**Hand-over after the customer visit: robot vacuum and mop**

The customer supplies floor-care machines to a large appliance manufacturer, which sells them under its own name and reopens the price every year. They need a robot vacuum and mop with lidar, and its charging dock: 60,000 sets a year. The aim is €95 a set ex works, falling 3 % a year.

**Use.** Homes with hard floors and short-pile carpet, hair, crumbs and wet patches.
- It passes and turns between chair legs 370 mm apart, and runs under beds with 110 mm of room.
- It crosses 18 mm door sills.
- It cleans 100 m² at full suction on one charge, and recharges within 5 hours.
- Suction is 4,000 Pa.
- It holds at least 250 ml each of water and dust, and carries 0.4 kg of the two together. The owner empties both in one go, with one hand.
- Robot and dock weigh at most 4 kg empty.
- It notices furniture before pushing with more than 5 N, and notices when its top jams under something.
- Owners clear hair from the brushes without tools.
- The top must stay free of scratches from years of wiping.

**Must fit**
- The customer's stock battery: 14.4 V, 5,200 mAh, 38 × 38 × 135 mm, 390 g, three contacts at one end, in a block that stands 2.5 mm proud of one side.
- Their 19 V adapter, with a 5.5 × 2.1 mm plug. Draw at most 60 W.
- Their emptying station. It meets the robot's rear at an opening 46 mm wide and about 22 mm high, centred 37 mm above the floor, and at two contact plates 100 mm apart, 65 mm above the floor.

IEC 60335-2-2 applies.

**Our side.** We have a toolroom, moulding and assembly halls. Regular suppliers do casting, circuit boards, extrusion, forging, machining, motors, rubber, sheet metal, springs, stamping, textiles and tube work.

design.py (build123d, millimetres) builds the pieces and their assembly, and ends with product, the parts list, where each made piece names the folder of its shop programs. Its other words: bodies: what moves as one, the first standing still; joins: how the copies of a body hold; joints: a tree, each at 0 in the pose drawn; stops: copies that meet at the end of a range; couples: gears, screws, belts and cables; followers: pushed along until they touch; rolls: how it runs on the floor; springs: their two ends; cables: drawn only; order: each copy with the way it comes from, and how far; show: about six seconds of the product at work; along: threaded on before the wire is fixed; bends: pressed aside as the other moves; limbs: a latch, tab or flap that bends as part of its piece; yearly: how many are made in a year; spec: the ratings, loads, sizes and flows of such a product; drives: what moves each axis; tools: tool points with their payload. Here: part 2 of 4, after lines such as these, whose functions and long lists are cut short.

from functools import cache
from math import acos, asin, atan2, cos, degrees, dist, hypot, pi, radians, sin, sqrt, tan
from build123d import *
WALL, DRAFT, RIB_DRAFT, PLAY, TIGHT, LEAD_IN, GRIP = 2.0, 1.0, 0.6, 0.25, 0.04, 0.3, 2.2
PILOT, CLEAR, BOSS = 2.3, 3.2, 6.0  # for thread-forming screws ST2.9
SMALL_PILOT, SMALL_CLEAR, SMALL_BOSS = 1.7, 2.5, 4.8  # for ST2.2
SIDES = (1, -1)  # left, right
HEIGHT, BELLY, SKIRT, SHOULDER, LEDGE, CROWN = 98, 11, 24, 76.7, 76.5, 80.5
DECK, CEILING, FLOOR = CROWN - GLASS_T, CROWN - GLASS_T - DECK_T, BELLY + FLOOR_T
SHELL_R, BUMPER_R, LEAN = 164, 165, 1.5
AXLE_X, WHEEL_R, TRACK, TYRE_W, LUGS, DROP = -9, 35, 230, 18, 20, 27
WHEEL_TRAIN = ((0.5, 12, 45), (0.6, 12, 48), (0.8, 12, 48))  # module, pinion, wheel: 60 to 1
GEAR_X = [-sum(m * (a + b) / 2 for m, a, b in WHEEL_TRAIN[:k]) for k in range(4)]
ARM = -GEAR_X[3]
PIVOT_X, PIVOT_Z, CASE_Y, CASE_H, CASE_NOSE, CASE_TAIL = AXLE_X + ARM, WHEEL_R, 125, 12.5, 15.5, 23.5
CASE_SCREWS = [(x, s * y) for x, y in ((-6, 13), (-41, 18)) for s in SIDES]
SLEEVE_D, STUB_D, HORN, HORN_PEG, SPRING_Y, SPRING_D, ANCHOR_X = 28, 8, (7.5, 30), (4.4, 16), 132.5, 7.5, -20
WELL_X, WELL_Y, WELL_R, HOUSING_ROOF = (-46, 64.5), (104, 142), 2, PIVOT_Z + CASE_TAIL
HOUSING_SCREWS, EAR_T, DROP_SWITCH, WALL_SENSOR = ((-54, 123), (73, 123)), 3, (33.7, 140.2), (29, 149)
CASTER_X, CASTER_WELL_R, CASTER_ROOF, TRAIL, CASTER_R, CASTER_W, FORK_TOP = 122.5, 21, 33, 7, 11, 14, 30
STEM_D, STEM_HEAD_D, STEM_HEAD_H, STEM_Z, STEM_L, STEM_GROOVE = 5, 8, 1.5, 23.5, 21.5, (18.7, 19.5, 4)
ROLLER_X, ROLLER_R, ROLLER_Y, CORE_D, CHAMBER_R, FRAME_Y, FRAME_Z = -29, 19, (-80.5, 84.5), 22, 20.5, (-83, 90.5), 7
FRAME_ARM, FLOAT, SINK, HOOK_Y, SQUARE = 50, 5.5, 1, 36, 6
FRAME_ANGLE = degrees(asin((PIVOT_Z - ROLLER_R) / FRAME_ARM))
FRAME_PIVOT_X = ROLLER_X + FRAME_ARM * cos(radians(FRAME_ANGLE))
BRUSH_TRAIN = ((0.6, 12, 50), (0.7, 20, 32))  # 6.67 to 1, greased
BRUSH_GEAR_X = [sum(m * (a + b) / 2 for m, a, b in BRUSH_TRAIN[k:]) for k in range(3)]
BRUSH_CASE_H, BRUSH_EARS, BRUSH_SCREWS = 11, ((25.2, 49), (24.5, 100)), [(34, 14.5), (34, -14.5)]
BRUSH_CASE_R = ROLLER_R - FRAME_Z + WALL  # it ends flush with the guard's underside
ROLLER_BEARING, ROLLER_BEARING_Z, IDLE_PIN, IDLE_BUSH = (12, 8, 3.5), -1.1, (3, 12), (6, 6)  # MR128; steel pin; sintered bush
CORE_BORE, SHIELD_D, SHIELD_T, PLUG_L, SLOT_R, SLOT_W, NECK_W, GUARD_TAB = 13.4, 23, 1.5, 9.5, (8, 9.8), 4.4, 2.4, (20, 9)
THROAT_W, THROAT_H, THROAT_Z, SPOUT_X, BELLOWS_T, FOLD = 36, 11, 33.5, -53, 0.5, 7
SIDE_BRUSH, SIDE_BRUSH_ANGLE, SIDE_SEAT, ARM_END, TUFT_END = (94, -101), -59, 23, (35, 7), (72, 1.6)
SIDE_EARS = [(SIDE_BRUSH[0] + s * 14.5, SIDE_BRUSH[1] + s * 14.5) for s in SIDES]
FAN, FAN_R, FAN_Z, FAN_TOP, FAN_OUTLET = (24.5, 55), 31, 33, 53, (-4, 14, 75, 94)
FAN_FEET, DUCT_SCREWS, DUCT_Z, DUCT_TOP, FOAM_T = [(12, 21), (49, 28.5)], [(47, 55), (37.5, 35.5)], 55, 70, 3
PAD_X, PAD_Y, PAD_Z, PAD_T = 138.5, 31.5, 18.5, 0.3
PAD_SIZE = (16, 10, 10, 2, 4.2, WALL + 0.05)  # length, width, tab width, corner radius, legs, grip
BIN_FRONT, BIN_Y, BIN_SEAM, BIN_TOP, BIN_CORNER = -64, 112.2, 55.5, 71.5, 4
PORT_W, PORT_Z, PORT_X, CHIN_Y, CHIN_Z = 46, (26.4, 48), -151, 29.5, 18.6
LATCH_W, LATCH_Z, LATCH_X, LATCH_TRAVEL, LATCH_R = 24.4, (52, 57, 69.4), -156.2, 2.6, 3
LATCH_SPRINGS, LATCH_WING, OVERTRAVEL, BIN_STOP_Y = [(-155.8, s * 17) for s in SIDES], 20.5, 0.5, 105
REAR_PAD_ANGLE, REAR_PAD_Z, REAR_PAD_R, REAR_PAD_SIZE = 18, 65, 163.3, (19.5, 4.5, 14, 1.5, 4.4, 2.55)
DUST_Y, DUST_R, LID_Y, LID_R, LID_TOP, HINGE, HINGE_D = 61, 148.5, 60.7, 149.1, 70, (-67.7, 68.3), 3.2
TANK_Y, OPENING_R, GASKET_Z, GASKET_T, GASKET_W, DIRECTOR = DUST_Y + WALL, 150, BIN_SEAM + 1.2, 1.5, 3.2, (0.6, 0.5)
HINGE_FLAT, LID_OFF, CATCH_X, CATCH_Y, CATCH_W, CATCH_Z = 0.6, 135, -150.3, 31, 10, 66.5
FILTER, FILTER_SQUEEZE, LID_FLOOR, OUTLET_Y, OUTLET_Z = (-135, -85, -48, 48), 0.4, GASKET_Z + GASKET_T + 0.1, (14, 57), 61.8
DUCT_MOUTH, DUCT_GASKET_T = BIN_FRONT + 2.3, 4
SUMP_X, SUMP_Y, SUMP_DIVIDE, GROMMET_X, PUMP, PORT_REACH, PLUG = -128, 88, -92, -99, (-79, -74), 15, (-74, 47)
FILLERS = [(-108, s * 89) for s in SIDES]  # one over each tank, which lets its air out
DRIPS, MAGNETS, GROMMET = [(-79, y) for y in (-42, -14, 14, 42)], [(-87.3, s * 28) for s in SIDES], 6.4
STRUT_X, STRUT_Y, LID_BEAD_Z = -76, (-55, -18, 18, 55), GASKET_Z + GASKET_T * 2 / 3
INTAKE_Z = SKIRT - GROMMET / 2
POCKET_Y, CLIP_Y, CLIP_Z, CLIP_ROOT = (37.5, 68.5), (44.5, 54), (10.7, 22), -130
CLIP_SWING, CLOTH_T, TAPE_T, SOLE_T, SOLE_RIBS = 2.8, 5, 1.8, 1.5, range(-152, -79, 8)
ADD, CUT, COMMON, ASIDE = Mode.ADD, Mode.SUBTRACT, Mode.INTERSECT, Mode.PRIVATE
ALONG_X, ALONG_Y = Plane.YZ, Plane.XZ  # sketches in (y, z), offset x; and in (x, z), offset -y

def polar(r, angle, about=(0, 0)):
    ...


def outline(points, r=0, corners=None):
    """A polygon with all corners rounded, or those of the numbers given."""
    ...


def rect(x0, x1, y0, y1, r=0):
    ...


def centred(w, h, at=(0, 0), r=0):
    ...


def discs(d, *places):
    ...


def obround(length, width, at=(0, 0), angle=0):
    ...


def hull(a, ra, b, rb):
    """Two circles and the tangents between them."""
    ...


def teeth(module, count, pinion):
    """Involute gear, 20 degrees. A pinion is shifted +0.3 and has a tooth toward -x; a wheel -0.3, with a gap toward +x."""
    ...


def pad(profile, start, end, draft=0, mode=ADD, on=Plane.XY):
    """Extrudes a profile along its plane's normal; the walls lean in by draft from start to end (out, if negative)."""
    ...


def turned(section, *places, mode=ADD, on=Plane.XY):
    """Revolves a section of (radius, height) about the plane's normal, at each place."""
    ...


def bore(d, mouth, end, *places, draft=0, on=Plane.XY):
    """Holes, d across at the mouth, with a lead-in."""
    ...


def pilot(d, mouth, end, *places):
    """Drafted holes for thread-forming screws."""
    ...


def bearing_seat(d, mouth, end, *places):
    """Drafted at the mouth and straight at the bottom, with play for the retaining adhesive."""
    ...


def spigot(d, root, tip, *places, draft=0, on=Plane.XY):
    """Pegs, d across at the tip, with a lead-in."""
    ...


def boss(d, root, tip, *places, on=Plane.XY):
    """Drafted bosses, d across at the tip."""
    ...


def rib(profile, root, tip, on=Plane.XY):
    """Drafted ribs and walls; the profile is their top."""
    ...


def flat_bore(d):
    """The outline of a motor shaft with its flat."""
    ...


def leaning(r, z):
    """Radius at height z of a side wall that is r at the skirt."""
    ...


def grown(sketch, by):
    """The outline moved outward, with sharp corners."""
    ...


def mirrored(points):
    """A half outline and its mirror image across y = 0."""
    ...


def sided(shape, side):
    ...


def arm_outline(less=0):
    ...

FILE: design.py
def make_gear_case_lid():
    top, shoulder, pins = CASE_H + WALL, WELL_Y[1] - 0.45 - CASE_Y, [(x, 0) for x in GEAR_X[1:3]]
    with BuildPart() as lid:
        pad(arm_outline(0.13), CASE_H, top)
        pad(arm_outline(WALL + 0.15) - arm_outline(WALL + 1.15) - discs(SMALL_BOSS + 0.6, *CASE_SCREWS) - centred(26, 60, (-5, 0)), CASE_H, CASE_H - 1)  # lapped seam
        pad(discs(STUB_D + 3), top, shoulder)
        spigot(STUB_D, shoulder, shoulder + 3)
        boss(7, CASE_H, 7.9, (0, 0))  # keeps the pinion on its shaft
        pad(discs(STUB_D - 3.4), 7.9, shoulder + 1.2, RIB_DRAFT, CUT)
        bore(7.2, CASE_H, top, (-ARM, 0))
        boss(4.6, top, top + 1.4, *pins)
        bore(2.1, CASE_H, top, *pins)  # blind, like the case's: the pins can't walk out
        pad(discs(SMALL_CLEAR, *CASE_SCREWS), CASE_H, top, 0, CUT)
    return lid.part


def make_pinion(stage, shaft, start, end):
    with BuildPart() as pinion:
        pad(teeth(*stage[:2], True), start, end)
        pad(flat_bore(shaft - TIGHT), start, end, 0, CUT)
    return pinion.part


def make_cluster(driven, wheel_z, driving, pinion_z, hub_z, pin):
    """A wheel and the next stage's pinion in one, running on a steel pin."""
    with BuildPart() as gear:
        pad(teeth(driven[0], driven[2], False), *wheel_z)
        pad(teeth(*driving[:2], True), *pinion_z)
        pad(discs(pin + 2.6), *hub_z)
        root, hub = driven[0] * (driven[2] / 2 - 1.55), driving[0] * (driving[1] / 2 + 1.4)
        face = wheel_z[0] if pinion_z[1] > wheel_z[1] else wheel_z[1]
        pad(discs(2 * root - 3.2) - discs(min(2 * hub, pin + 5)), face, face + (1.4 if face == wheel_z[0] else -1.4), 0, CUT)
        bore(pin + 0.12, hub_z[0], hub_z[1])
    return gear.part


def make_wheel_pinion():
    return make_pinion(WHEEL_TRAIN[0], 2, 2.6, 7.2)


def make_first_gear():
    return make_cluster(WHEEL_TRAIN[0], (3, 6.5), WHEEL_TRAIN[1], (6.5, 12.3), (2.2, 12.3), 2)


def make_second_gear():
    return make_cluster(WHEEL_TRAIN[1], (8.3, 11.3), WHEEL_TRAIN[2], (2.2, 8.3), (2.2, 12.3), 2)


def make_axle_gear():
    """The last wheel with its hollow axle: two flats drive the hub."""
    with BuildPart() as gear:
        pad(teeth(WHEEL_TRAIN[2][0], WHEEL_TRAIN[2][2], False), 2.6, 7.8)
        pad(discs(32) - discs(10), 7.8, 4.8, DRAFT, CUT)
        turned([(0, -4), (3.97, -4), (4, 1 - GRIP), (4, 1), (4.9, 1), (5, 2.6), (0, 2.6)])
        pad(discs(7.94) & centred(6, 9), -4, -11, RIB_DRAFT)
        turned([(0, 7), (4.5, 7), (4.4, CASE_H - 0.2), (3.5, CASE_H - 0.2), (3.5, CASE_H + 1.7), (3.2, CASE_H + WALL), (0, CASE_H + WALL)])
        pad(discs(4.4), CASE_H + WALL, -1.5, DRAFT, CUT)
        pilot(PILOT, -11, 0)
    return gear.part


def make_wheel_hub():
    outer, inner, rim = TRACK / 2 + TYRE_W / 2 - CASE_Y, TRACK / 2 - TYRE_W / 2 - CASE_Y, WHEEL_R - 4.5
    with BuildPart() as hub:
        turned([(0, -13), (rim - 2.1, -13), (rim - 1.9, inner), (rim - 0.1, inner), (rim, -12.9), (rim + 1, -12.9), (rim + 1, -11), (rim, -11), (rim - 0.15, outer),
                (rim - 1.9, outer), (rim - 2.1, -11), (5.9, -11), (5.8, -4.6), (5.2, -4), (0, -4)])
        for k in range(6):
            rib(Rot(0, 0, 60 * k) * rect(5, rim - 1.5, -0.6, 0.6), -11.5, -6)
        pad(discs(8) & centred(6.06, 9), -4, -11, RIB_DRAFT, CUT)
        bore(CLEAR, -13, -11)
    return hub.part


def make_tyre():
    outer, inner, hub = TRACK / 2 + TYRE_W / 2 - CASE_Y, TRACK / 2 - TYRE_W / 2 - CASE_Y, make_wheel_hub()
    with BuildPart() as tyre:
        pad(discs(2 * WHEEL_R) - discs(2 * WHEEL_R - 10), inner, outer)
        for start, turn in ((outer, 0.5), (inner, 0)):  # two staggered rows of lugs
            gaps = [Rot(0, 0, 360 / LUGS * (k + turn)) * outline(mirrored([(WHEEL_R - 1.8, 1.7), (WHEEL_R + 1, 2.6)])) for k in range(LUGS)]
            pad(Sketch([g.face() for g in gaps]), start, (inner + outer) / 2, DRAFT, CUT)
        add(hub, mode=CUT)
    return tyre.part


def housing_profile(wall):
    r, front = AXLE_X - WELL_X[0] + wall, WELL_X[1] + wall
    return (discs(2 * r, (AXLE_X, PIVOT_Z - 0.5)) + outline([(AXLE_X, 30), (front + 0.1, 30), (front - 0.4, 52 + wall / 2), (12 + wall / 3, PIVOT_Z - 0.5 + r), (AXLE_X, PIVOT_Z - 0.5 + r)])) & rect(-60, 80, PIVOT_Z - 1, 80)


def housing_cutters():
    """The slot of the arm's horn, and the upper halves of the saddles."""
    return [pad(rect(PIVOT_X - 10.6, PIVOT_X + 13, CASE_Y - 0.6, CASE_Y + HORN_PEG[1] + 0.4), PIVOT_Z + 16, 80, -RIB_DRAFT, ASIDE),
            *pad(discs(SLEEVE_D + 0.4, (PIVOT_X, PIVOT_Z)) + discs(6.4, (FRAME_PIVOT_X, PIVOT_Z)), -100, -110, 0, ASIDE, ALONG_Y).solids(),
            pad(discs(STUB_D + 0.4, (PIVOT_X, PIVOT_Z)), -140, -146, 0, ASIDE, ALONG_Y)]


def make_wheel_housing(side):
    """Closes the wheel well and its saddles, stops the arm both ways and anchors the spring."""
    plan = lambda wall, y: rect(WELL_X[0] - wall - 0.2, WELL_X[1] + wall, WELL_Y[0] - wall, y + wall, WELL_R + wall)
    skins = []
    for wall in (WALL, 0):
        with BuildPart() as skin:
            pad(plan(wall, CASE_Y + 0.3), PIVOT_Z, 80, RIB_DRAFT)
            pad(plan(wall, WELL_Y[1]), PIVOT_Z, HOUSING_ROOF + wall, RIB_DRAFT)
            pad(housing_profile(wall), -90, -150, 0, COMMON, ALONG_Y)
        skins.append(skin.part)
    roof, (x, y) = HOUSING_ROOF + WALL, DROP_SWITCH
    with BuildPart() as housing:
        add(skins[0])
        for (ex, ey), toward in zip(HOUSING_SCREWS, (8, -8)):
            pad(hull((ex, ey), 4, (ex + toward, ey), 4), PIVOT_Z, PIVOT_Z + EAR_T, RIB_DRAFT)
        rib(rect(ANCHOR_X - 3, ANCHOR_X - 0.1, SPRING_Y - 1.3, SPRING_Y + 1.3, 1), roof - 1, PIVOT_Z + HORN[1] + 4.5)
        rib(rect(ANCHOR_X - 12, ANCHOR_X - 1.5, SPRING_Y - 0.8, SPRING_Y + 0.8), roof - 1, PIVOT_Z + HORN[1] - 0.7)  # braces the post right up to the hook
        rib(rect(x - 8.2, x - 6.55, y - 3, y + 3), roof - 1, roof + 4)
        pad(centred(15.2, 12.4, (WALL_SENSOR[0], WALL_SENSOR[1] - 0.4)), PIVOT_Z, PIVOT_Z + 9, RIB_DRAFT)
        add(skins[1], mode=CUT)
        pad(centred(12, 8, WALL_SENSOR), PIVOT_Z + WALL, PIVOT_Z + 10, -RIB_DRAFT, CUT)
        add(housing_cutters(), mode=CUT)
        bore(CLEAR, PIVOT_Z + EAR_T, PIVOT_Z, *HOUSING_SCREWS)
    return sided(housing.part, side)


# ---------------------------------------------------------------- caster; about its swivel axis
def make_caster_fork():
    pocket = lambda wall: rect(-24, CASTER_R - TRAIL + 1.2 + wall, -CASTER_W / 2 - PLAY - wall, CASTER_W / 2 + PLAY + wall, 1 + wall)
    # Its cone carries the ramp of the chassis's nose on down to the roller
    bowl = lambda wall: [(0, 3.5 + wall), (5.5 - 0.4 * wall, 3.5 + wall), (18.7 - wall, 15.7 + 0.45 * wall), (19 - wall, 27), (0, 27)]
    with BuildPart() as room:
        turned(bowl(WALL))
        pad(pocket(WALL), STEM_Z + WALL, 0, -RIB_DRAFT, CUT)
        pad(centred(5.4, 60, (-TRAIL, 0)), CASTER_R + 2.8, 0, -RIB_DRAFT, CUT)
    with BuildPart() as fork:
        turned(bowl(0))
        fillet(fork.edges().filter_by(GeomType.CIRCLE).filter_by(lambda e: e.center().Z < 20), 5)
        add(room.part, mode=CUT)
        boss(9, STEM_Z + 1, FORK_TOP)
        pad(pocket(0), STEM_Z, 0, -RIB_DRAFT, CUT)
        bore(STEM_D - TIGHT, STEM_Z, FORK_TOP)
        pad(discs(3 - TIGHT, (-TRAIL, CASTER_R)), -20, 20, 0, CUT, ALONG_Y)
    return fork.part


def make_caster_roller():
    w, r = CASTER_W / 2, CASTER_R
    with BuildSketch() as section:
        with BuildLine():
            ThreePointArc((r - 1.6, -w), (r, 0), (r - 1.6, w))
            Polyline((r - 1.6, w), (r - 3.2, w), (r - 3.4, 1), (3.6, 1), (3.4, w), (0, w), (0, -w), (3.4, -w), (3.6, -1), (r - 3.4, -1), (r - 3.2, -w), (r - 1.6, -w))
        make_face()
    with BuildPart() as roller:
        turned(section.sketch)
        bore(3.2, w, -w)
    return roller.part


def stem_profile(groove=True):
    r, (a, b, d) = STEM_D / 2, STEM_GROOVE
    return [(0, -STEM_HEAD_H), (STEM_HEAD_D / 2 - 0.3, -STEM_HEAD_H), (STEM_HEAD_D / 2, -STEM_HEAD_H + 0.3), (STEM_HEAD_D / 2, 0), (r, 0),
            *([(r, a), (d / 2, a), (d / 2, b), (r, b)] if groove else []), (r, STEM_L - 0.5), (r - 0.4, STEM_L), (0, STEM_L)]


def make_caster_stem():
    with BuildPart() as stem:
        turned(stem_profile())  # groove for a round-wire snap ring
    return stem.part


# ---------------------------------------------------------------- main brush
def gearbox_plane():
    """The brush gearbox: origin on the roller's axis, x toward the frame's pivot, z outward."""
    return Plane((ROLLER_X, FRAME_Y[0], ROLLER_R), (cos(radians(FRAME_ANGLE)), 0, sin(radians(FRAME_ANGLE))), (0, -1, 0))


def chamber(wall):
    r = CHAMBER_R + wall
    skirt = r - (0.15 if wall else -0.15)
    return (discs(2 * r, (ROLLER_X, ROLLER_R)) & rect(-99, 99, ROLLER_R, 99)) + outline([(ROLLER_X - r, ROLLER_R), (ROLLER_X - skirt, FRAME_Z), (ROLLER_X + skirt, FRAME_Z), (ROLLER_X + r, ROLLER_R)])


def chamber_room():
    with BuildPart() as room:
        pad(chamber(0), -FRAME_Y[0], -FRAME_Y[1], 0, ADD, ALONG_Y)
        pad(rect(-99, 99, FRAME_Y[0] + 1.8, FRAME_Y[1] - 2.3), FRAME_Z, 50, RIB_DRAFT, COMMON)
    return room.part


def throat():
    return pad(centred(THROAT_W, THROAT_H, (0, THROAT_Z), 2), SPOUT_X, ROLLER_X - 3, RIB_DRAFT, ASIDE, ALONG_X)


def frame_holes():
    ears = [polar(r, a + FRAME_ANGLE, (ROLLER_X, ROLLER_R)) for r, a in BRUSH_EARS]
    return [pad(discs(15.2, (ROLLER_X, ROLLER_R)), -FRAME_Y[0], -FRAME_Y[0] - 2.4, 0, ASIDE, ALONG_Y), *pad(discs(SMALL_PILOT, *ears), -FRAME_Y[0], -FRAME_Y[0] - 7, 0, ASIDE, ALONG_Y).solids()]


def idle_notch():
    return pad(rect(ROLLER_X - 6, ROLLER_X + 6, FRAME_Y[1] - 4, FRAME_Y[1] + 2), ROLLER_R + 6, FRAME_Z, -RIB_DRAFT, ASIDE)


def make_brush_frame():
    pivot, end = (FRAME_PIVOT_X, PIVOT_Z), FRAME_Y[1]
    with BuildPart() as frame:
        pad(chamber(WALL), -FRAME_Y[0], -end, 0, ADD, ALONG_Y)
        pad(centred(THROAT_W + 3.6, THROAT_H + 3.6, (0, THROAT_Z), 3), SPOUT_X, ROLLER_X - 4, -RIB_DRAFT, ADD, ALONG_X)
        for r, a in BRUSH_EARS:
            x, z = polar(r, a + FRAME_ANGLE, (ROLLER_X, ROLLER_R))
            rib(rect(x - 2.2, x + 2.2, FRAME_Y[0] - 1, FRAME_Y[0] + 8.4), z - 5, z + 2.3)
        # Pivot arm with its foot, the fin that ends the float, and the ledges for the guard's hooks
        with BuildPart(mode=ASIDE) as arm:
            pad(outline([(ROLLER_X, ROLLER_R), (4, ROLLER_R), (FRAME_PIVOT_X + 5.5, PIVOT_Z - 5), (FRAME_PIVOT_X + 5.3, PIVOT_Z + 5), (ROLLER_X, PIVOT_Z + 5)]), -end + 3, -end, 0, ADD, ALONG_Y)
            pad(rect(-99, 99, end - 2.5, 99), ROLLER_R, 50, RIB_DRAFT, COMMON)
        add(arm.part)
        pad(rect(0, 3.5, end - 2.5, end + 1), ROLLER_R, FLOOR + (FRAME_PIVOT_X - 0.1) * radians(SINK), DRAFT)
        rib(centred(1.6, 14, (ROLLER_X, FAN[1])), ROLLER_R + CHAMBER_R, DUCT_Z - FRAME_ARM * radians(FLOAT) * 0.97 - 0.1)
        for s in SIDES:
            pad(centred(2 * CHAMBER_R + 2 * WALL + 2, 10, (ROLLER_X, s * HOOK_Y)), ROLLER_R, ROLLER_R - 2)
        pad(rect(-99, 99, FRAME_Y[0], end), 0, 60, 0, COMMON)
        boss(9, -end, -WELL_Y[0] + WALL + 0.5, pivot, on=ALONG_Y)
        spigot(6, -WELL_Y[0] + WALL + 0.5, -WELL_Y[0] - 0.6, pivot, on=ALONG_Y)
        pad(discs(3, pivot), -WELL_Y[0] - 0.6, -end, RIB_DRAFT, CUT, ALONG_Y)
        add([chamber_room(), throat(), idle_notch(), *frame_holes()], mode=CUT)
    return frame.part


def hook_room(sx, sy):
    """The steel that reaches up to a hook's barb."""
    x = lambda out: sx * (CHAMBER_R + WALL + out)
    return pad(outline([(x(0), FRAME_Z), (x(1.3), FRAME_Z), (x(1.15), ROLLER_R - 0.1), (x(0.4), ROLLER_R + 0.65)]), -sy * HOOK_Y - 4.3, -sy * HOOK_Y + 4.3, 0, ASIDE, ALONG_Y)


def make_brush_guard():
    """Four hooks clip over the frame's ledges and let go on 45 degree ramps, at about 7 N each; one tab holds the idle cap up, and a finger peels the guard off by the other."""
    half, low = CHAMBER_R + WALL, FRAME_Z - WALL
    with BuildPart() as guard:
        pad(rect(-half - 3.6, half + 3.6, FRAME_Y[0] + 0.3, FRAME_Y[1], 2) + centred(GUARD_TAB[0], 2 * GUARD_TAB[1], (0, FRAME_Y[1]), 4), low, FRAME_Z)
        chamfer(guard.edges().group_by(Axis.Z)[0], 0.8)
        pad(centred(GUARD_TAB[0] - 8, 1.4, (0, FRAME_Y[1] + GUARD_TAB[1] - 1.2)), FRAME_Z, FRAME_Z + 1, DRAFT)
        pad(rect(-15.5, 15.5, ROLLER_Y[0] + 1, ROLLER_Y[1] - 1, 3), low, FRAME_Z, 0, CUT)
        pad(rect(-5, 5, FRAME_Y[1] - 2.1, FRAME_Y[1] - 0.2), FRAME_Z, ROLLER_R - 6, RIB_DRAFT)
        for sx in SIDES:
            for sy in SIDES:
                y = sy * HOOK_Y
                hook = [(1.3, FRAME_Z), (2.7, FRAME_Z), (2.4, ROLLER_R + 3), (1.3, ROLLER_R + 3), (0.4, ROLLER_R + 1.1), (0.4, ROLLER_R + 0.65), (1.15, ROLLER_R - 0.1)]
                with BuildPart(mode=ASIDE) as arm:
                    pad(outline([(sx * (half + x), z) for x, z in hook]), -y - 5, -y + 5, 0, ADD, ALONG_Y)
                    pad(centred(99, 8, (0, y)), FRAME_Z, 30, RIB_DRAFT, COMMON)
                add(arm.part)
                pad(rect(sx * (half - 1.6), sx * (half + 1.3), y - 4.3, y + 4.3), low, FRAME_Z, 0, CUT)
    return guard.part


def make_scraper():
    """A rubber lip behind the roller, up which the dirt is thrown."""
    with BuildPart() as scraper:
        low = FRAME_Z - WALL
        pad(outline([(-24, low), (-16.5, low), (-10, 0.9), (-10.6, 0.3), (-17, low - 1), (-24, low - 1)]), -ROLLER_Y[0] - 1, -ROLLER_Y[1] + 1, 0, ADD, ALONG_Y)
    return scraper.part


def brush_outline(less=0):
    middle = (BRUSH_GEAR_X[1], 0)
    return hull((0, 0), BRUSH_CASE_R - less, middle, 17.7 - less) + hull(middle, 17.7 - less, (BRUSH_GEAR_X[0], 0), 15.5 - less)


def brush_ears(more=0):
    return [hull(polar(r, a), 2.7 + more, polar(BRUSH_CASE_R - 2, a), 2.7 + more) for r, a in BRUSH_EARS]


def make_brush_gear_case():
    motor, ears = (BRUSH_GEAR_X[0], 0), [polar(r, a) for r, a in BRUSH_EARS]
    with BuildPart() as case:
        pad(brush_outline(), 0, BRUSH_CASE_H, RIB_DRAFT)
        for ear, (r, a) in zip(brush_ears(), BRUSH_EARS):
            pad(ear, 0, WALL, DRAFT)
            rib(Rot(0, 0, a) * rect(BRUSH_CASE_R - 1.4, r, -0.7, 0.7), 1, BRUSH_CASE_H)
        pad(brush_outline(1.8), BRUSH_CASE_H, WALL, RIB_DRAFT, CUT)
        boss(SMALL_BOSS + 0.2, 1, BRUSH_CASE_H, *ears)
        boss(SMALL_BOSS - 0.2, 0, BRUSH_CASE_H, *BRUSH_SCREWS)
        spigot(15, 0, -WALL)
        bearing_seat(ROLLER_BEARING[0], WALL, ROLLER_BEARING_Z)
        pad(discs(10.2), ROLLER_BEARING_Z, -WALL, 0, CUT)
        bore(10.2, 0, WALL, motor)
        bore(2.5 - TIGHT, WALL, 0, (BRUSH_GEAR_X[1], 0))
        bore(SMALL_CLEAR + 0.2, BRUSH_CASE_H, 0, *ears, draft=RIB_DRAFT)
        pilot(SMALL_PILOT, BRUSH_CASE_H, WALL, *BRUSH_SCREWS)
        pad(discs(2.8, *[(motor[0], s * 8) for s in SIDES]), 0, WALL, 0, CUT)
    return case.part


def make_brush_gear_lid():
    top, shoulder, pivot = BRUSH_CASE_H + WALL, WELL_Y[0] - WALL - 0.5 + FRAME_Y[0], (FRAME_ARM, 0)
    with BuildPart() as lid:
        pad(brush_outline(0.12) + brush_ears() + discs(9.2, pivot) + discs(SMALL_BOSS - 0.2, *BRUSH_SCREWS), BRUSH_CASE_H, top)
        boss(9, top, shoulder, pivot)
        spigot(6, shoulder, shoulder + 3.1, pivot)
        pad(discs(3, pivot), shoulder + 3.1, top, RIB_DRAFT, CUT)
        bore(4.2, BRUSH_CASE_H, top)
        boss(5.2, top, top + 2.4, (BRUSH_GEAR_X[1], 0))
        bore(2.6, BRUSH_CASE_H, top + 1.2, (BRUSH_GEAR_X[1], 0))  # blind; the frame's wall stops the pin's other end
        pad(discs(SMALL_CLEAR, *BRUSH_SCREWS, *[polar(r, a) for r, a in BRUSH_EARS]), BRUSH_CASE_H, top, 0, CUT)
    return lid.part


def make_brush_pinion():
    return make_pinion(BRUSH_TRAIN[0], 2.3, 6.2, 10.7)

def make_brush_cluster():
    with BuildPart() as gear:
        add(make_cluster(BRUSH_TRAIN[0], (7, 10.4), BRUSH_TRAIN[1], (2.2, 7), (2.2, 10.8), 2.5))
        pad(discs(9.8) - discs(5.6), 2.2, 6.8, DRAFT, CUT)
    return gear.part


def make_roller_gear():
    """Runs in a sealed ball bearing; its square end drives the roller."""
    r, shoulder = (ROLLER_BEARING[1] + TIGHT) / 2, ROLLER_BEARING_Z + ROLLER_BEARING[2]
    with BuildPart() as gear:
        pad(teeth(BRUSH_TRAIN[1][0], BRUSH_TRAIN[1][2], False), 2.6, 6.2)
        pad(discs(17) - discs(7), 6.2, 4.8, 0, CUT)
        turned([(0, -2.2), (r - 0.1, -2.2), (r, shoulder - GRIP), (r, shoulder), (4.7, shoulder), (4.7, 2.6), (0, 2.6)])
        pad(centred(SQUARE, SQUARE, r=0.8), -2.2, -10, RIB_DRAFT)
        turned([(0, 4), (2.6, 4), (2.53, BRUSH_CASE_H - 0.2), (2, BRUSH_CASE_H - 0.2), (2, BRUSH_CASE_H + 1.7), (1.7, BRUSH_CASE_H + WALL), (0, BRUSH_CASE_H + WALL)])
        pad(discs(3), -10, 3.4, RIB_DRAFT, CUT)
        pad(discs(1.8), BRUSH_CASE_H + WALL, 5, RIB_DRAFT, CUT)
    return gear.part


def strip_length():
    return ROLLER_Y[1] - ROLLER_Y[0] - 2 * SHIELD_T


def make_roller_core():
    """An extruded tube along z, with four T-slots for the strips and four keyways."""
    slot = rect(*SLOT_R, -SLOT_W / 2, SLOT_W / 2) + rect(SLOT_R[0], CORE_D, -NECK_W / 2, NECK_W / 2)
    with BuildSketch() as section:
        add(discs(CORE_D) - discs(CORE_BORE))
        for k in range(4):
            add([Rot(0, 0, 90 * k) * slot, Rot(0, 0, 90 * k + 45) * rect(0, 9, -1.5, 1.5, 0.6)], mode=CUT)
    with BuildPart() as core:
        pad(section.sketch, SHIELD_T, SHIELD_T + strip_length())
    return core.part


def make_roller_plug(driven):
    """Pressed into the ends of the core, where their hair shields shut the slots: one is keyed and takes the square drive, the other holds the idle bearing."""
    r = CORE_BORE / 2 + TIGHT
    with BuildPart() as plug:
        turned([(0, 0), (SHIELD_D / 2, 0), (SHIELD_D / 2, SHIELD_T), (r, SHIELD_T), (r, SHIELD_T + GRIP), (r - 0.06, PLUG_L - LEAD_IN), (r - 0.06 - LEAD_IN, PLUG_L), (0, PLUG_L)])
        if driven:
            pad(centred(2.9, 17), SHIELD_T, PLUG_L - 1, RIB_DRAFT)
            pad(centred(SQUARE + 0.2, SQUARE + 0.2, r=0.6), 0, PLUG_L, RIB_DRAFT, CUT)
            pad(centred(SQUARE + 1.8, SQUARE + 1.8, r=1.4), 0, 5, 9, CUT)  # flared, so that the roller tilts out of its frame
        else:
            bore(IDLE_BUSH[0] + TIGHT, 0, IDLE_BUSH[1], draft=RIB_DRAFT)  # its draft grips the bush
            pad(discs(IDLE_PIN[0] + 1), IDLE_BUSH[1], PLUG_L, DRAFT, CUT)
    return plug.part


def make_roller_socket():
    return make_roller_plug(True)


def make_roller_bush():
    return make_roller_plug(False)


def make_idle_cap():
    with BuildPart() as cap:
        pad(centred(11.8, 12, r=1), 0, 2.6)
        pad(centred(18, 18, r=3), 2.6, 4.2)
        pad(discs(7), 4.2, FRAME_Y[1] - ROLLER_Y[1] - 0.4)
        bore(IDLE_PIN[0] - 2 * TIGHT, FRAME_Y[1] - ROLLER_Y[1] - 0.4, 1.2)
    return cap.part


def make_roller_strip(root, tip):
    """A straight strip with a T foot, slid into the core from its end."""
    (r0, r1), half = (SLOT_R[0] + 0.1, SLOT_R[1] - 0.05), SLOT_W / 2 - 0.1
    with BuildPart() as strip:
        pad(outline(mirrored([(r0, half), (r1, half), (r1, root / 2), (CORE_D / 2, root / 2), (ROLLER_R - 0.1, tip / 2)])), SHIELD_T + 0.1, SHIELD_T + strip_length() - 0.1)
    return strip.part


def bellows_stations():
    """Along z from the spout's end: (z, inside, outside), measured out from the spout. Cuff, one deep thin fold, collar in the bulkhead, and a lip on the container's face."""
    t, wall, face = BELLOWS_T, SPOUT_X - BIN_FRONT - 3.4, SPOUT_X - BIN_FRONT
    return [(-2.2, -0.15, 0.9), (0, -0.15, 0.9), (0.15, -0.15, 1), (0.7, 0, 3.2), (1.5, FOLD - 4.2, FOLD - 1), (2.1, FOLD - 1.4, FOLD - 0.5), (wall / 2, FOLD - t, FOLD),
            (wall - 2.1, FOLD - 1.4, FOLD - 0.5), (wall - 1.5, FOLD - 4.2, FOLD - 1), (wall - 0.7, 0, 3.2), (wall - 0.15, 0, 1.2), (face - 0.5, 0, 1.2), (face + 0.5, 1, 2.1)]


def bellows_skin(outside):
    return loft([Pos(0, 0, z) * centred(THROAT_W + 3.6 + 2 * out[outside], THROAT_H + 3.6 + 2 * out[outside], r=3 + out[outside]) for z, *out in bellows_stations()], ruled=True, mode=ASIDE)


def make_bellows():
    """Silicone of 30 Shore A, stretched over the spout and buttoned into the bulkhead; suction presses its lip on. It yields to the frame's float with 0.2 N for each mm."""
    with BuildPart() as bellows:
        add(bellows_skin(True))
        add(bellows_skin(False), mode=CUT)
    return bellows.part


# ---------------------------------------------------------------- side brush, about its axis
def make_tuft():
    """Nylon bristles along z from their root in the arm."""
    length = dist(ARM_END, TUFT_END)
    with BuildPart() as tuft:
        pad(centred(3, 1.6, r=0.5), -5, 2)
        for k in range(-2, 3):
            loft([Pos(0.55 * k, 0, 1.5) * centred(0.8, 1.5), Pos(1.45 * k, 0, length - 0.5 * k * k) * centred(1.2, 2.6)])
    return tuft.part


def tuft_places():
    way = Vector(TUFT_END[0] - ARM_END[0], 0, TUFT_END[1] - ARM_END[1])
    return [Rot(0, 0, 120 * k) * Plane((ARM_END[0], 0, ARM_END[1]), (0, 1, 0), way).location for k in range(3)]


def arm_section(reach=0):
    """The middle line of an arm, as (radius, height)."""
    r, z = ARM_END
    slope = (z - TUFT_END[1]) / (TUFT_END[0] - r)
    return [(7, 15.5), (12, 15.2), (20, 12.2), (r - 7, z + 7 * slope), (r + reach, z - reach * slope)]


def corner_ring(z, play=0):
    """Stands out only in the corners of the square drive: beads in the soft hub, and with play their notches in the shaft."""
    r = 3.05 - play
    return [(r, z - 0.3), (3.8, z - 4.1 + r), (3.8, z + 4.1 - r), (r, z + 0.3)]


def make_side_brush():
    line = arm_section()
    with BuildPart() as brush:
        turned([(r, z + 1.7) for r, z in line] + [(r, z - 1.7) for r, z in line[::-1]])
        pad(Sketch([(Rot(0, 0, 120 * k) * outline(mirrored([(5, 3.2), (ARM_END[0] - 0.2, 2.6)]))).face() for k in range(3)]), 0, 30, 0, COMMON)
        turned([(0, 11), (7, 11), (10, 13.8), (10, 17.2), (9, 18), (0, 18)])
        pad(centred(5.05, 5.05), 18, 13, 0, CUT)
        turned(corner_ring(15.5))
        add([place * make_tuft() for place in tuft_places()], mode=CUT)
    return brush.part


def make_side_gearmotor():
    """Origin on its seat; the motor stands off centre over the spur train."""
    ears = [(x - SIDE_BRUSH[0], y - SIDE_BRUSH[1]) for x, y in SIDE_EARS]
    with BuildPart() as unit:
        pad(discs(32), 0, 12)
        pad(hull(ears[0], 4, ears[1], 4), 4, 6)
        pad(discs(24.4, (-2.5, 2.5)), 12, 31)
        pad(discs(10), -2, 0)
        pad(discs(6.1), -2, 10, 0, CUT)
        bore(CLEAR, 6, 4, *ears)
    return unit.part


def make_side_output():
    with BuildPart() as shaft:
        pad(discs(6), 18 - SIDE_SEAT, 10)
        pad(centred(5, 5, r=0.6), 13 - SIDE_SEAT, 18 - SIDE_SEAT)
        turned(corner_ring(15.5 - SIDE_SEAT, 0.15), mode=CUT)
    return shaft.part


# ---------------------------------------------------------------- fan and ducts
def make_blower():
    """In the product's plan, from the underside of the scroll: motor below, inlet and outlet on top."""
    h, feet = FAN_TOP - FAN_Z, FAN_FEET
    with BuildPart() as blower:
        pad(discs(2 * FAN_R, FAN), 0, h)
        pad(rect(FAN_OUTLET[0] - 1.5, FAN_OUTLET[1] + 1.5, 66, FAN_OUTLET[3] + 1.5, 2), 9.5, h)
        pad(discs(36, FAN), -17, 0)
        for at in feet:
            pad(hull(at, 4, FAN, 10), 0, WALL)
        pad(discs(2 * FAN_R - 3, FAN), 2, h - 1.5, 0, CUT)
        pad(rect(*FAN_OUTLET[:2], 66, FAN_OUTLET[3]), 11, h - 1.5, 0, CUT)
        pad(rect(*FAN_OUTLET) + discs(26, FAN), h - 1.5, h, 0, CUT)
        pad(discs(SMALL_BOSS, *DUCT_SCREWS), h - 4, DUCT_Z - FAN_Z)
        pad(discs(4.1, FAN), -14, 2, 0, CUT)
        pad(discs(3, *[polar(12, 120 * k, FAN) for k in range(3)]), -17, 2, 0, CUT)  # bleed air through the motor and its driver
        bore(SMALL_PILOT, DUCT_Z - FAN_Z, h - 3.4, *DUCT_SCREWS)
        bore(CLEAR, WALL, 0, *feet)
    return blower.part


def make_impeller():
    with BuildPart() as impeller:
        turned([(0, -14), (2, -14), (2, 3), (25, 3), (25, 4.2), (6, 5), (0, 9)])
        pad(Sketch([(Rot(0, 0, 40 * k) * outline([(11, 0), (12, 0), (20.3, -13.5), (19.5, -14.2)])).face() for k in range(9)]), 4, 13)
        turned([(25, 12), (25, 13.2), (14, 15.5), (13, 17), (12, 17), (12, 14.5)])
    return impeller.part


def duct_plans(wall):
    """Suction channel from the container to the inlet, and exhaust channel to the left grille."""
    mouth, (y0, y1), r = DUCT_MOUTH, OUTLET_Y, 14 + wall
    suction = outline([(mouth, y0 - wall), (mouth + 4 + wall / 2, y0 - wall), (-27 + wall / 2, FAN[1] - r), (FAN[0], FAN[1] - r), (FAN[0], FAN[1] + r), (-40 - wall / 2, FAN[1] + r), (mouth + 6 - wall / 2, y1 + wall), (mouth, y1 + wall)])
    return suction + discs(2 * r, FAN), rect(-57 - wall, FAN_OUTLET[1] + 0.5 + wall, FAN[1] + 16 - wall, 96 + wall, 2 + wall)


def make_fan_duct():
    floor, top = DUCT_Z + WALL, DUCT_TOP
    with BuildPart() as duct:
        rib(duct_plans(WALL)[0] + duct_plans(WALL)[1], DUCT_Z, top)
        for at in DUCT_SCREWS:
            pad(hull(at, 3.2, FAN, 5), DUCT_Z, floor)
        for room in duct_plans(0):
            pad(room, top, floor, RIB_DRAFT, CUT)
        pad(rect(BIN_FRONT, BIN_FRONT + 5, *OUTLET_Y), top, floor, RIB_DRAFT, CUT)
        pad(rect(-55, -34, 90, 100), top, floor, RIB_DRAFT, CUT)
        pad(discs(26, FAN) + rect(*FAN_OUTLET) + discs(SMALL_CLEAR, *DUCT_SCREWS), DUCT_Z, floor, 0, CUT)
    return duct.part


def make_duct_lid():
    with BuildPart() as lid:
        pad(duct_plans(WALL)[0] + duct_plans(WALL)[1], 0, 1.5)
        pad(duct_plans(-0.15)[1] - duct_plans(-1.35)[1], 0, -1.2)  # locates it for the weld
    return lid.part


def fan_gasket_outline():
    x0, x1, y0, y1 = FAN_OUTLET
    return discs(36, FAN) + rect(x0 - 3.2, x1 + 3.2, y0 - 8, y1 + 3.2, 2) - discs(26, FAN) - rect(*FAN_OUTLET, 0.6)


def make_flat(profile, thickness):
    with BuildPart() as flat:
        pad(profile, 0, thickness)
    return flat.part


def make_fan_gasket():
    return make_flat(fan_gasket_outline(), FOAM_T)


def make_fan_cushion():
    return make_flat(discs(46) - discs(38), FOAM_T)


def make_duct_gasket():
    w = OUTLET_Y[1] - OUTLET_Y[0]
    return make_flat(rect(-w / 2 - 2.2, w / 2 + 2.2, DUCT_Z + 0.2, BIN_TOP, 1) - rect(-w / 2 + 1, w / 2 - 1, OUTLET_Z - 0.4, BIN_TOP - 3, 0.6), DUCT_GASKET_T)


# ---------------------------------------------------------------- container: dust in the middle, water on both sides and in the sump
@cache
def container_skin(start, end):
    with BuildPart() as skin:
        pad(rect(-200, BIN_FRONT, -BIN_Y, BIN_Y), SKIRT, BIN_TOP, 0.7)
        pad(discs(2 * SHELL_R), SKIRT, BIN_TOP, LEAN, COMMON)
        pad(rect(-200, 0, -200, 200), start, end, 0, COMMON)
    return skin.part


def rooms(ring_r):
    """Tanks and dry ways in plan at the seam, the same in body and top; ring_r is the outside of the dust chamber's rear wall."""
    front, side, within, ring = BIN_FRONT - 2.4, BIN_Y - 2.4, discs(2 * (leaning(SHELL_R, BIN_SEAM) - WALL)), discs(2 * ring_r)
    bay, inner, way = (PUMP[0] - 12, PUMP[1] - 12), TANK_Y, TANK_Y + 5
    left = outline([(front - 10, inner), (front - 10, way + 2), (front, way + 2), (front, side), (-170, side), (-170, inner)]) & within
    right = outline([(front, -side), (front, bay[1] - 2), (bay[0] - 2, bay[1] - 2), (bay[0] - 2, -way - 2), (-170, -way - 2), (-170, -side)]) & within
    dry = (outline([(front, -inner), (front, bay[1]), bay, (bay[0], -way), (-170, -way), (-170, -inner)]) + (rect(-170, -120, -inner, inner - 2) - ring)) & within
    return [left, right, dry, rect(front - 8, front, inner, way)]


def weld_lines(width, *insides):
    """Bands along the middle of the walls round these rooms: energy directors on one half, and their flash traps in the other."""
    return [band for room in insides for band in (grown(room, (WALL + width) / 2) - grown(room, (WALL - width) / 2)).faces()]


def sump_plan(wall):
    return outline(mirrored([(BIN_FRONT - 0.4 - wall, SUMP_Y - wall), (SUMP_X + 6 + 0.6 * wall, SUMP_Y - wall), (SUMP_X + wall, SUMP_Y - 6 - 0.6 * wall)]))


def pump_room(more=0):
    """The dry part of the sump: the manifold's lane, and a bay for the pump's intake."""
    return rect(SUMP_DIVIDE + 1 - more, 0, -99, 56 + more) + rect(GROMMET_X + 1 - more, 0, -99, PUMP[1] + 9 + more)


def latch_face(more=0):
    """In (y, z), with its round lower corners."""
    half, low = LATCH_W / 2 + more, LATCH_Z[1] - more
    return outline([(-half, low), (half, low), (half + 0.25, CROWN), (-half - 0.25, CROWN)], LATCH_R + more, (0, 1))


def port_cutters(reach=0):
    """Emptying port with its window, the inlet, and the connector's window."""
    return [pad(rect(-PORT_W / 2, PORT_W / 2, *PORT_Z, 0.8), PORT_X, -170 - reach, -RIB_DRAFT, ASIDE, ALONG_X).fuse(
                pad(centred(THROAT_W, THROAT_H, (0, THROAT_Z + 3), 2), PORT_X, PORT_X + 5.5, DRAFT, ASIDE, ALONG_X)),
            pad(centred(THROAT_W, THROAT_H, (0, THROAT_Z), 2), BIN_FRONT - 3.4, BIN_FRONT + 4 + reach, -DRAFT, ASIDE, ALONG_X),
            pad(centred(12, 6, PLUG), BIN_FRONT - 3.4, BIN_FRONT + 4 + reach, -RIB_DRAFT, ASIDE, ALONG_X)]


def make_container_body():
    floor = SKIRT + WALL
    with BuildPart() as body:
        add(container_skin(SKIRT, BIN_SEAM))
        for room in (rect(-170, BIN_FRONT - 2.4, -DUST_Y, DUST_Y) & discs(2 * DUST_R), *rooms(DUST_R + 2.5)):
            pad(room, BIN_SEAM, floor, RIB_DRAFT, CUT)
        # Tunnel of the port, the chin under it, and the seats of the latch springs
        pad(centred(40, PORT_W + 4.6, (-160, 0)) & (discs(2 * SHELL_R - 4) - discs(2 * DUST_R + 2)), floor, PORT_Z[1] + WALL + 0.2, RIB_DRAFT)
        spigot(2.6, PORT_Z[1] + WALL, PORT_Z[1] + WALL + 3, *LATCH_SPRINGS)
        for s in SIDES:
            rib(centred(4, 1.6, (LATCH_X, s * 7)), PORT_Z[1] + WALL, LATCH_Z[1] - LATCH_TRAVEL)
        chin = lambda wall: rect(-170, -140 - wall, -CHIN_Y + wall, CHIN_Y - wall) & discs(2 * (SHELL_R - wall))
        pad(chin(0), SKIRT, CHIN_Z, DRAFT)
        for k in (-1, 0, 1):
            pad(chin(1.8) & centred(99, 17.4, (-160, 19 * k)), CHIN_Z, SKIRT, DRAFT, CUT)
        add(port_cutters(), mode=CUT)
        pad(Pos(0, LATCH_Z[0] - LATCH_Z[1] + 1) * latch_face(1), -170, -159, 0, CUT, ALONG_X)
        # Hinge saddles with their nibs, water ways, the catches of the mop clips, weld lines and the pump's hole
        for s in SIDES:
            low, y = HINGE[1] - HINGE_D / 2 - 0.1, (s * (DUST_Y + 0.3), s * (TANK_Y - 0.2))
            rib(rect(HINGE[0] - 1.4, BIN_FRONT - 0.8, *y), BIN_SEAM - 1, low)
            pad(rect(HINGE[0] + 1.4, BIN_FRONT - 0.8, *y), low, low + HINGE_FLAT)
            pad(rect(-120, -102, s * 71, s * 81, 2), SKIRT, floor, 0, CUT)
            pad(rect(-151.3, -145.7, s * (CLIP_Y[0] - CLIP_SWING), s * (CLIP_Y[0] + 1.7)), SKIRT, floor, 0, CUT)
        pad(Sketch(weld_lines(DIRECTOR[0], *rooms(DUST_R + 2.5)[:2])), BIN_SEAM, BIN_SEAM + DIRECTOR[1])
        pad(Sketch(weld_lines(DIRECTOR[0] + 0.3, *sump_rooms())), SKIRT, SKIRT + DIRECTOR[1] - TIGHT, 0, CUT)
        bore(18.6, SKIRT, floor, PUMP)
        boss(3, SKIRT, BELLY + WALL + 7.6, *[(DRIPS[0][0], y) for _, y in MAGNETS])  # hold the manifold down
    return body.part


def pad_planes():
    return [Plane((*polar(REAR_PAD_R, 180 + s * REAR_PAD_ANGLE), REAR_PAD_Z), (*polar(1, 90 + s * REAR_PAD_ANGLE), 0), (*polar(-1, 180 + s * REAR_PAD_ANGLE), 0)) for s in SIDES]


def pad_windows():
    return [pad(centred(REAR_PAD_SIZE[2] + 1, REAR_PAD_SIZE[1] + 0.2, (p.origin.Y * 0.987, REAR_PAD_Z)), p.origin.X - 5, p.origin.X + 6.5, 0, ASIDE, ALONG_X) for p in pad_planes()]


def lid_opening():
    """Down to the ledge that carries the lid's gasket."""
    return pad(rect(-170, 0, -DUST_Y, DUST_Y) & discs(2 * OPENING_R), GASKET_Z, BIN_TOP, -RIB_DRAFT, ASIDE)


def across_catch(x0=-170, x1=0, more=0):
    return rect(x0, x1, CATCH_Y - CATCH_W / 2 - more, CATCH_Y + CATCH_W / 2 + more)


def catch_notch():
    """The room of the lid's catch, and behind it a recess for a fingertip."""
    return pad(across_catch(CATCH_X, -140, 0.8), GASKET_Z, BIN_TOP, -RIB_DRAFT, ASIDE).fuse(
        pad(across_catch(-170, CATCH_X + 1, 0.7) & discs(2 * SHELL_R - 7), CATCH_Z + 1.6, BIN_TOP, -RIB_DRAFT, ASIDE))


def hinge_slot(side):
    """Open to the front: the lid goes in after the weld."""
    return pad(rect(HINGE[0] - HINGE_D / 2 - 0.1, BIN_FRONT + 1, side * (DUST_Y + 0.05), side * (TANK_Y + 0.7)), HINGE[1] + HINGE_D / 2 + 0.1, BIN_SEAM, -RIB_DRAFT, ASIDE)


def make_container_top():
    roof = BIN_TOP - WALL
    with BuildPart() as top:
        add(container_skin(BIN_SEAM, BIN_TOP))
        fillet([e for e in top.edges().group_by(Axis.Z)[-1] if e.geom_type == GeomType.LINE and abs(e.center().Y) > 100], BIN_CORNER)
        for room in rooms(OPENING_R + WALL):
            pad(room, BIN_SEAM, roof, DRAFT, CUT)
        pad(across_catch(more=2.4) & (discs(2 * SHELL_R - 5) - discs(2 * OPENING_R + 2)), CATCH_Z + 0.1, roof + 0.5, -DRAFT)  # the catch hooks under it
        add([lid_opening(), catch_notch()], mode=CUT)
        pad(lid_outline(GASKET_W + 0.1), BIN_SEAM, GASKET_Z, 0, CUT)
        pad(Sketch(weld_lines(DIRECTOR[0] + 0.3, *rooms(OPENING_R + WALL)[:2])), BIN_SEAM, BIN_SEAM + DIRECTOR[1] - TIGHT, 0, CUT)
        for plane in pad_planes():
            pad(obround(27.5, 9.6), 0, 1.3, -20, ADD, plane)
        for s in SIDES:
            pad(rect(-160.2, -149.6, s * (LATCH_WING + 0.4), s * (LATCH_WING + 2)), BIN_SEAM, roof + 0.2, -RIB_DRAFT)
            add(hinge_slot(s), mode=CUT)
        pad(rect(-170, -159.3, -LATCH_W / 2 - 1, LATCH_W / 2 + 1), BIN_SEAM, roof, DRAFT, CUT)
        pad(rect(LATCH_X - 0.15, LATCH_X + 3.65, -6.3, 6.3), roof, BIN_TOP, 0, CUT)
        add(pad_windows(), mode=CUT)
        # Fillers with a notch for a fingernail, and the rib that holds the pump down
        rib(centred(6, 1.2, (PUMP[0], PUMP[1] - 6)), roof + 1, BELLY + WALL + 39.1)
        for filler in FILLERS:
            notch = (filler[0] - 11, filler[1])
            pad(hull(filler, 12, notch, 6.7), roof, roof - 1.5)
            pad(hull(filler, 10.3, notch, 5), BIN_TOP, BIN_TOP - 1.5, 0, CUT)
            pad(discs(14, filler), roof - 1.5, BIN_TOP, 0, CUT)
    return top.part


def sump_rooms():
    return [sump_plan(WALL) - pump_room(WALL), sump_plan(WALL) & pump_room()]


def make_sump():
    """Carries pump, manifold and grommet, which are joined by their hoses before it is welded on."""
    with BuildPart() as sump:
        pad(sump_plan(0), SKIRT, BELLY, RIB_DRAFT)
        for room in sump_rooms():
            pad(room, SKIRT, BELLY + WALL, RIB_DRAFT, CUT)
        pad(Sketch(weld_lines(DIRECTOR[0], *sump_rooms())), SKIRT, SKIRT + DIRECTOR[1])
        pad(centred(6, GROMMET, (GROMMET_X, PUMP[1])), SKIRT - GROMMET, SKIRT + 1, -RIB_DRAFT, CUT)
        pad(discs(21, PUMP) - discs(18.1, PUMP), BELLY + WALL, BELLY + WALL + 1.8)
        boss(8.2, BELLY + 1, BELLY + 4.4, *MAGNETS)
        pad(discs(6.1, *MAGNETS), BELLY + 3, BELLY, -RIB_DRAFT, CUT)
        bore(3.7, BELLY + WALL, BELLY, *DRIPS)
    return sump.part


def make_grommet():
    """Seals the pump's intake tube in the sump's divider; the notch squeezes its wall by a quarter."""
    half = GROMMET / 2 + 0.4
    with BuildPart() as grommet:
        pad(centred(2 * half, 2 * half, r=0.5), 0, 5)
        for start, end in ((0, 1.45), (3.75, 5)):
            pad(rect(-half - 1, half + 1, -half - 1, half, 0.5), start, end)
        pad(discs(4), 0, 5, 0, CUT)
    return grommet.part


def lid_outline(less=0):
    return rect(-170, BIN_FRONT - 0.5 - less, -LID_Y + less, LID_Y - less) & discs(2 * (LID_R - less))


def catch_section():
    """In (x, z): a leaf behind the lid's rear wall, whose barb a fingertip pushes out from under the container's top."""
    x, z = CATCH_X, LID_FLOOR
    return outline([(x + 8, z), (x + 0.8, z), (x + 0.3, CATCH_Z - 2.4), (x - 0.7, CATCH_Z - 0.4), (x - 0.7, CATCH_Z), (x + 0.3, CATCH_Z), (x + 0.36, BIN_TOP), (x + 1.35, BIN_TOP),
                    (x + 1.45, CATCH_Z - 2.4), (x + 1.8, z + 1.5), (x + 8, z + 1.5)])


def make_container_lid():
    """Folds right back over the container's front wall; only when it is open by LID_OFF do the flats of its pins pass the saddles' nibs.
    The filters are pushed into it from the dust's side, and suction holds them against the cover's ribs."""
    floor, (x0, x1, y0, y1) = LID_FLOOR + 1.5, FILTER
    with BuildPart() as lid:
        pad(lid_outline(), HINGE[1], LID_FLOOR, RIB_DRAFT)
        pad(lid_outline(), HINGE[1], LID_TOP, RIB_DRAFT)
        pad(lid_outline(1.8), LID_TOP, floor, DRAFT, CUT)
        rib(rect(x0 - 1.5, x1 + 1.5, y0 - 1.5, y1 + 1.5, 3), floor, floor + 6)
        pad(rect(*FILTER, 1.5), LID_FLOOR, floor + 6, RIB_DRAFT, CUT)
        pad(rect(HINGE[0], 0, *OUTLET_Y), OUTLET_Z, LID_TOP, -DRAFT, CUT)
        pad(lid_outline(1.1) - lid_outline(2.3) + discs(4, (STRUT_X, 0)), LID_FLOOR, LID_BEAD_Z)  # sealing bead, and a land for the gate
        with BuildPart(mode=ASIDE) as catch:
            pad(catch_section(), 0, -LID_Y, 0, ADD, ALONG_Y)
            rib(across_catch(more=1) & (discs(2 * LID_R + 0.1) - discs(2 * LID_R - 2.6)), LID_FLOOR, HINGE[1])
            pad(across_catch(), LID_FLOOR, BIN_TOP, RIB_DRAFT, COMMON)
        add(catch.part)
        flat = Pos(*HINGE) * Rot(0, 0, LID_OFF - 90) * rect(HINGE_D / 2 - HINGE_FLAT, HINGE_D, -HINGE_D, HINGE_D)
        for s in SIDES:
            with BuildPart(mode=ASIDE) as pin:
                spigot(HINGE_D, s * (LID_Y - 1), s * (LID_Y + 2.6), HINGE, on=ALONG_Y)
                pad(flat, s * (LID_Y - 2), s * (LID_Y + 3), 0, CUT, ALONG_Y)
            add(pin.part)
    return lid.part


def make_lid_gasket():
    with BuildSketch() as frame:
        add(lid_outline(0.1) - lid_outline(GASKET_W + 0.1))
        fillet(frame.vertices(), 0.6)
    return make_flat(frame.sketch, GASKET_T)


def make_filter_cover():
    grip = (FILTER[0] - 6.7, 0)
    with BuildPart() as cover:
        pad(lid_outline(0.1), LID_TOP, BIN_TOP)
        pad((lid_outline(1.95) - lid_outline(2.95)) & rect(-200, FILTER[1], -200, 200), LID_TOP, LID_TOP - 1, DRAFT)  # locates it for the weld
        for y in (FILTER[2] + 1.5, FILTER[3] - 1.5):
            rib(rect(FILTER[0] + 1, FILTER[1] - 1, y - 0.6, y + 0.6), LID_TOP, LID_FLOOR + 8.5)
        # A thicker strip, and struts that stand on the lid's floor, where the opened cover meets the container's front edge
        pad(centred(16, 2 * LID_Y - 4, (STRUT_X, 0), 1), LID_TOP, LID_TOP - 1, DRAFT)
        for y in STRUT_Y:
            rib(centred(12, 1.2, (STRUT_X, y)), LID_TOP - 1, LID_FLOOR + 1.5)
        pad(obround(20, 9.4, grip, 90), LID_TOP, LID_TOP - 4, DRAFT)
        pad(obround(17, 6.4, grip, 90), BIN_TOP, LID_TOP - 2.5, DRAFT, CUT)  # finger grip
    return cover.part


def filter_frame():
    """The soft frame of both filters, which the lid squeezes by an eighth."""
    (x0, x1, y0, y1), more = FILTER, FILTER_SQUEEZE
    return rect(x0 - more, x1 + more, y0 - more, y1 + more, 1.5 + more) - rect(x0 + 3, x1 - 3, y0 + 3, y1 - 3)


def make_prefilter():
    with BuildPart() as mesh:
        pad(filter_frame(), 0, 1.5)
        pad(rect(*FILTER, 2), 0.6, 0.9)
        pad(centred(1.5, 12, (FILTER[0] + 1.5, 0)), 0, -5)  # pull tab
    return mesh.part


def make_filter():
    x0, x1, y0, y1 = FILTER
    pleats = [(y0 + 2 + (y1 - y0 - 4) * k / 30, 0.6 + 5 * (k % 2)) for k in range(31)]
    with BuildPart() as element:
        pad(filter_frame(), 0, 7)
        pad(outline(pleats + [(y, z + 0.8) for y, z in pleats[::-1]]), x0 + 2, x1 - 2, 0, ADD, ALONG_X)
    return element.part


def flap_outline():
    return centred(THROAT_W + 6, THROAT_H + 6, r=2)


def make_port_flap():
    """Hangs by its top edge, with a raised frame."""
    with BuildPart() as flap:
        pad(flap_outline(), 0, 1.2)
        pad(flap_outline() - centred(THROAT_W + 3, THROAT_H + 3, r=0.8), 1.2, 2)
        # A rim that plugs the port's window, squeezed by a sixth, keeps it shut
        pad(centred(THROAT_W + 0.5, THROAT_H + 0.5, r=2.25) - centred(THROAT_W - 2.5, THROAT_H - 2.5, r=0.8), 0, -2.2)
        chamfer(flap.faces().sort_by(Axis.Z)[0].outer_wire().edges(), 0.5)
    return flap.part


def make_inlet_flap():
    """Hangs by its top edge; about 100 Pa of suction lift it."""
    return make_flat(flap_outline(), 0.5)


def make_latch():
    """A thumb in its scoop presses it down, so that its barb leaves the catch in the shell, and draws the container out by the scoop's lip."""
    (low, high), waist = LATCH_Z[1:], LATCH_Z[1] + LATCH_R
    front, back, face = LATCH_X + 3.8, LATCH_X - 3.1, LATCH_X - 6
    drafted = lambda plan: [pad(plan, waist, end, RIB_DRAFT, ASIDE) for end in (low, high)]
    with BuildPart() as scoop:
        add(drafted(rect(face, back + 1, -LATCH_W / 2, LATCH_W / 2)))
        pad(latch_face(), face - 1, front, 0, COMMON, ALONG_X)
    with BuildPart() as hollow:
        pad(rect(face + 1.1, LATCH_X, -LATCH_W, LATCH_W), high, low, RIB_DRAFT)
        pad(latch_face(-1.5), face, front, 0, COMMON, ALONG_X)
    with BuildPart() as latch:
        add([scoop.part, *drafted(rect(back, front, -LATCH_WING, LATCH_WING, 0.8))])
        add(hollow.part, mode=CUT)
        pad(Pos(0, waist - low - 1.5) * latch_face(-1.5), face - 1, face + 1.3, 0, CUT, ALONG_X)
        pad(outline([(LATCH_X, high - 1), (LATCH_X + 3.5, high - 1), (LATCH_X + 3.45, BIN_TOP + 0.3), (LATCH_X + 0.7, BIN_TOP + 2.5), (LATCH_X + 0.06, BIN_TOP + 2.5)]), -6.2, 6.2, 0, ADD, ALONG_Y)
        pad((rect(-170, -140, 6, 9) + rect(-170, -140, -9, -6)), high, BIN_TOP + 3, -DRAFT, CUT)
        pad(discs(4.6, *LATCH_SPRINGS), low, high - 2, RIB_DRAFT, CUT)
        pad(rect(back - 0.6, back + 0.5, -LATCH_W / 2 + LATCH_R, LATCH_W / 2 - LATCH_R), low, low - 4, RIB_DRAFT)  # hides the gap beneath
    return latch.part


def make_fill_plug():
    with BuildPart() as plug:
        turned([(0, 0), (0, 1.4), (10, 1.4), (10, 0), (7.3, 0), (7.3, -2), (7.7, -2.5), (6.6, -4.5), (5.2, -4.5), (5, 0)])
        pad(discs(1), 0, 1.4, 0, CUT)  # lets air out as the tank fills, and in as the pump draws
    return plug.part


def make_contact_pad(length, width, tab, corner, legs, grip=0):
    """A face on z = 0 to -PAD_T, whose ends overhang its window, with two legs bent up; behind a wall of this grip they are folded out."""
    t, y = PAD_T, (width - PAD_T) / 2
    fold = legs - grip - t / 2 + (2 - pi / 2) * 1.5 * t
    leg = [(y + fold, grip + t / 2), (y, grip + t / 2), (y, -t / 2)] if grip else [(y, legs), (y, -t / 2)]
    with BuildSketch() as section:
        with BuildLine():
            middle = FilletPolyline(*leg, *((-a, b) for a, b in leg[::-1]), radius=1.5 * t)
        trace(middle, t)
    with BuildPart() as contact:
        pad(centred(length, width - 4 * t, r=corner), -t, 0)
        pad(section.sketch, -tab / 2, tab / 2, 0, ADD, ALONG_X)
    return contact.part


def make_charging_pad():
    return make_contact_pad(*PAD_SIZE)


def make_rear_pad():
    return make_contact_pad(*REAR_PAD_SIZE)


def barb(root, tip, at, on):
    """A nipple for a hose of 4 x 2."""
    way = 1 if tip > root else -1
    turned([(0, root), (1.3, root), (1.3, tip - way * 2.5), (1.6, tip - way * 2.5), (1.2, tip), (0, tip)], at, on=on)


def make_pump():
    """Stands on z = 0 with its ports toward the manifold and the sump."""
    with BuildPart() as pump:
        pad(discs(18), 0, 16)
        pad(discs(15.5), 16, 39)
        barb(-8, -PORT_REACH, (0, 4), ALONG_Y)
        barb(-8, -PORT_REACH, (0, INTAKE_Z - BELLY - WALL), ALONG_X)
    return pump.part


def make_manifold():
    ys = [y for _, y in DRIPS]
    with BuildPart() as manifold:
        pad(rect(-4, 4, ys[0] - 5, ys[-1] + 5, 2), 0, 7.5)
        barb(-ys[0], -ys[0] + 11, (0, 4), ALONG_Y)
        spigot(3.5, 0, -4.5, *[(0, y) for y in ys])
        pad(discs(1.6, (0, 4)), -ys[-1], -ys[0] + 11, 0, CUT, ALONG_Y)
        pad(discs(1.2, *[(0, y) for y in ys]), -4.5, 4, 0, CUT)
    return manifold.part
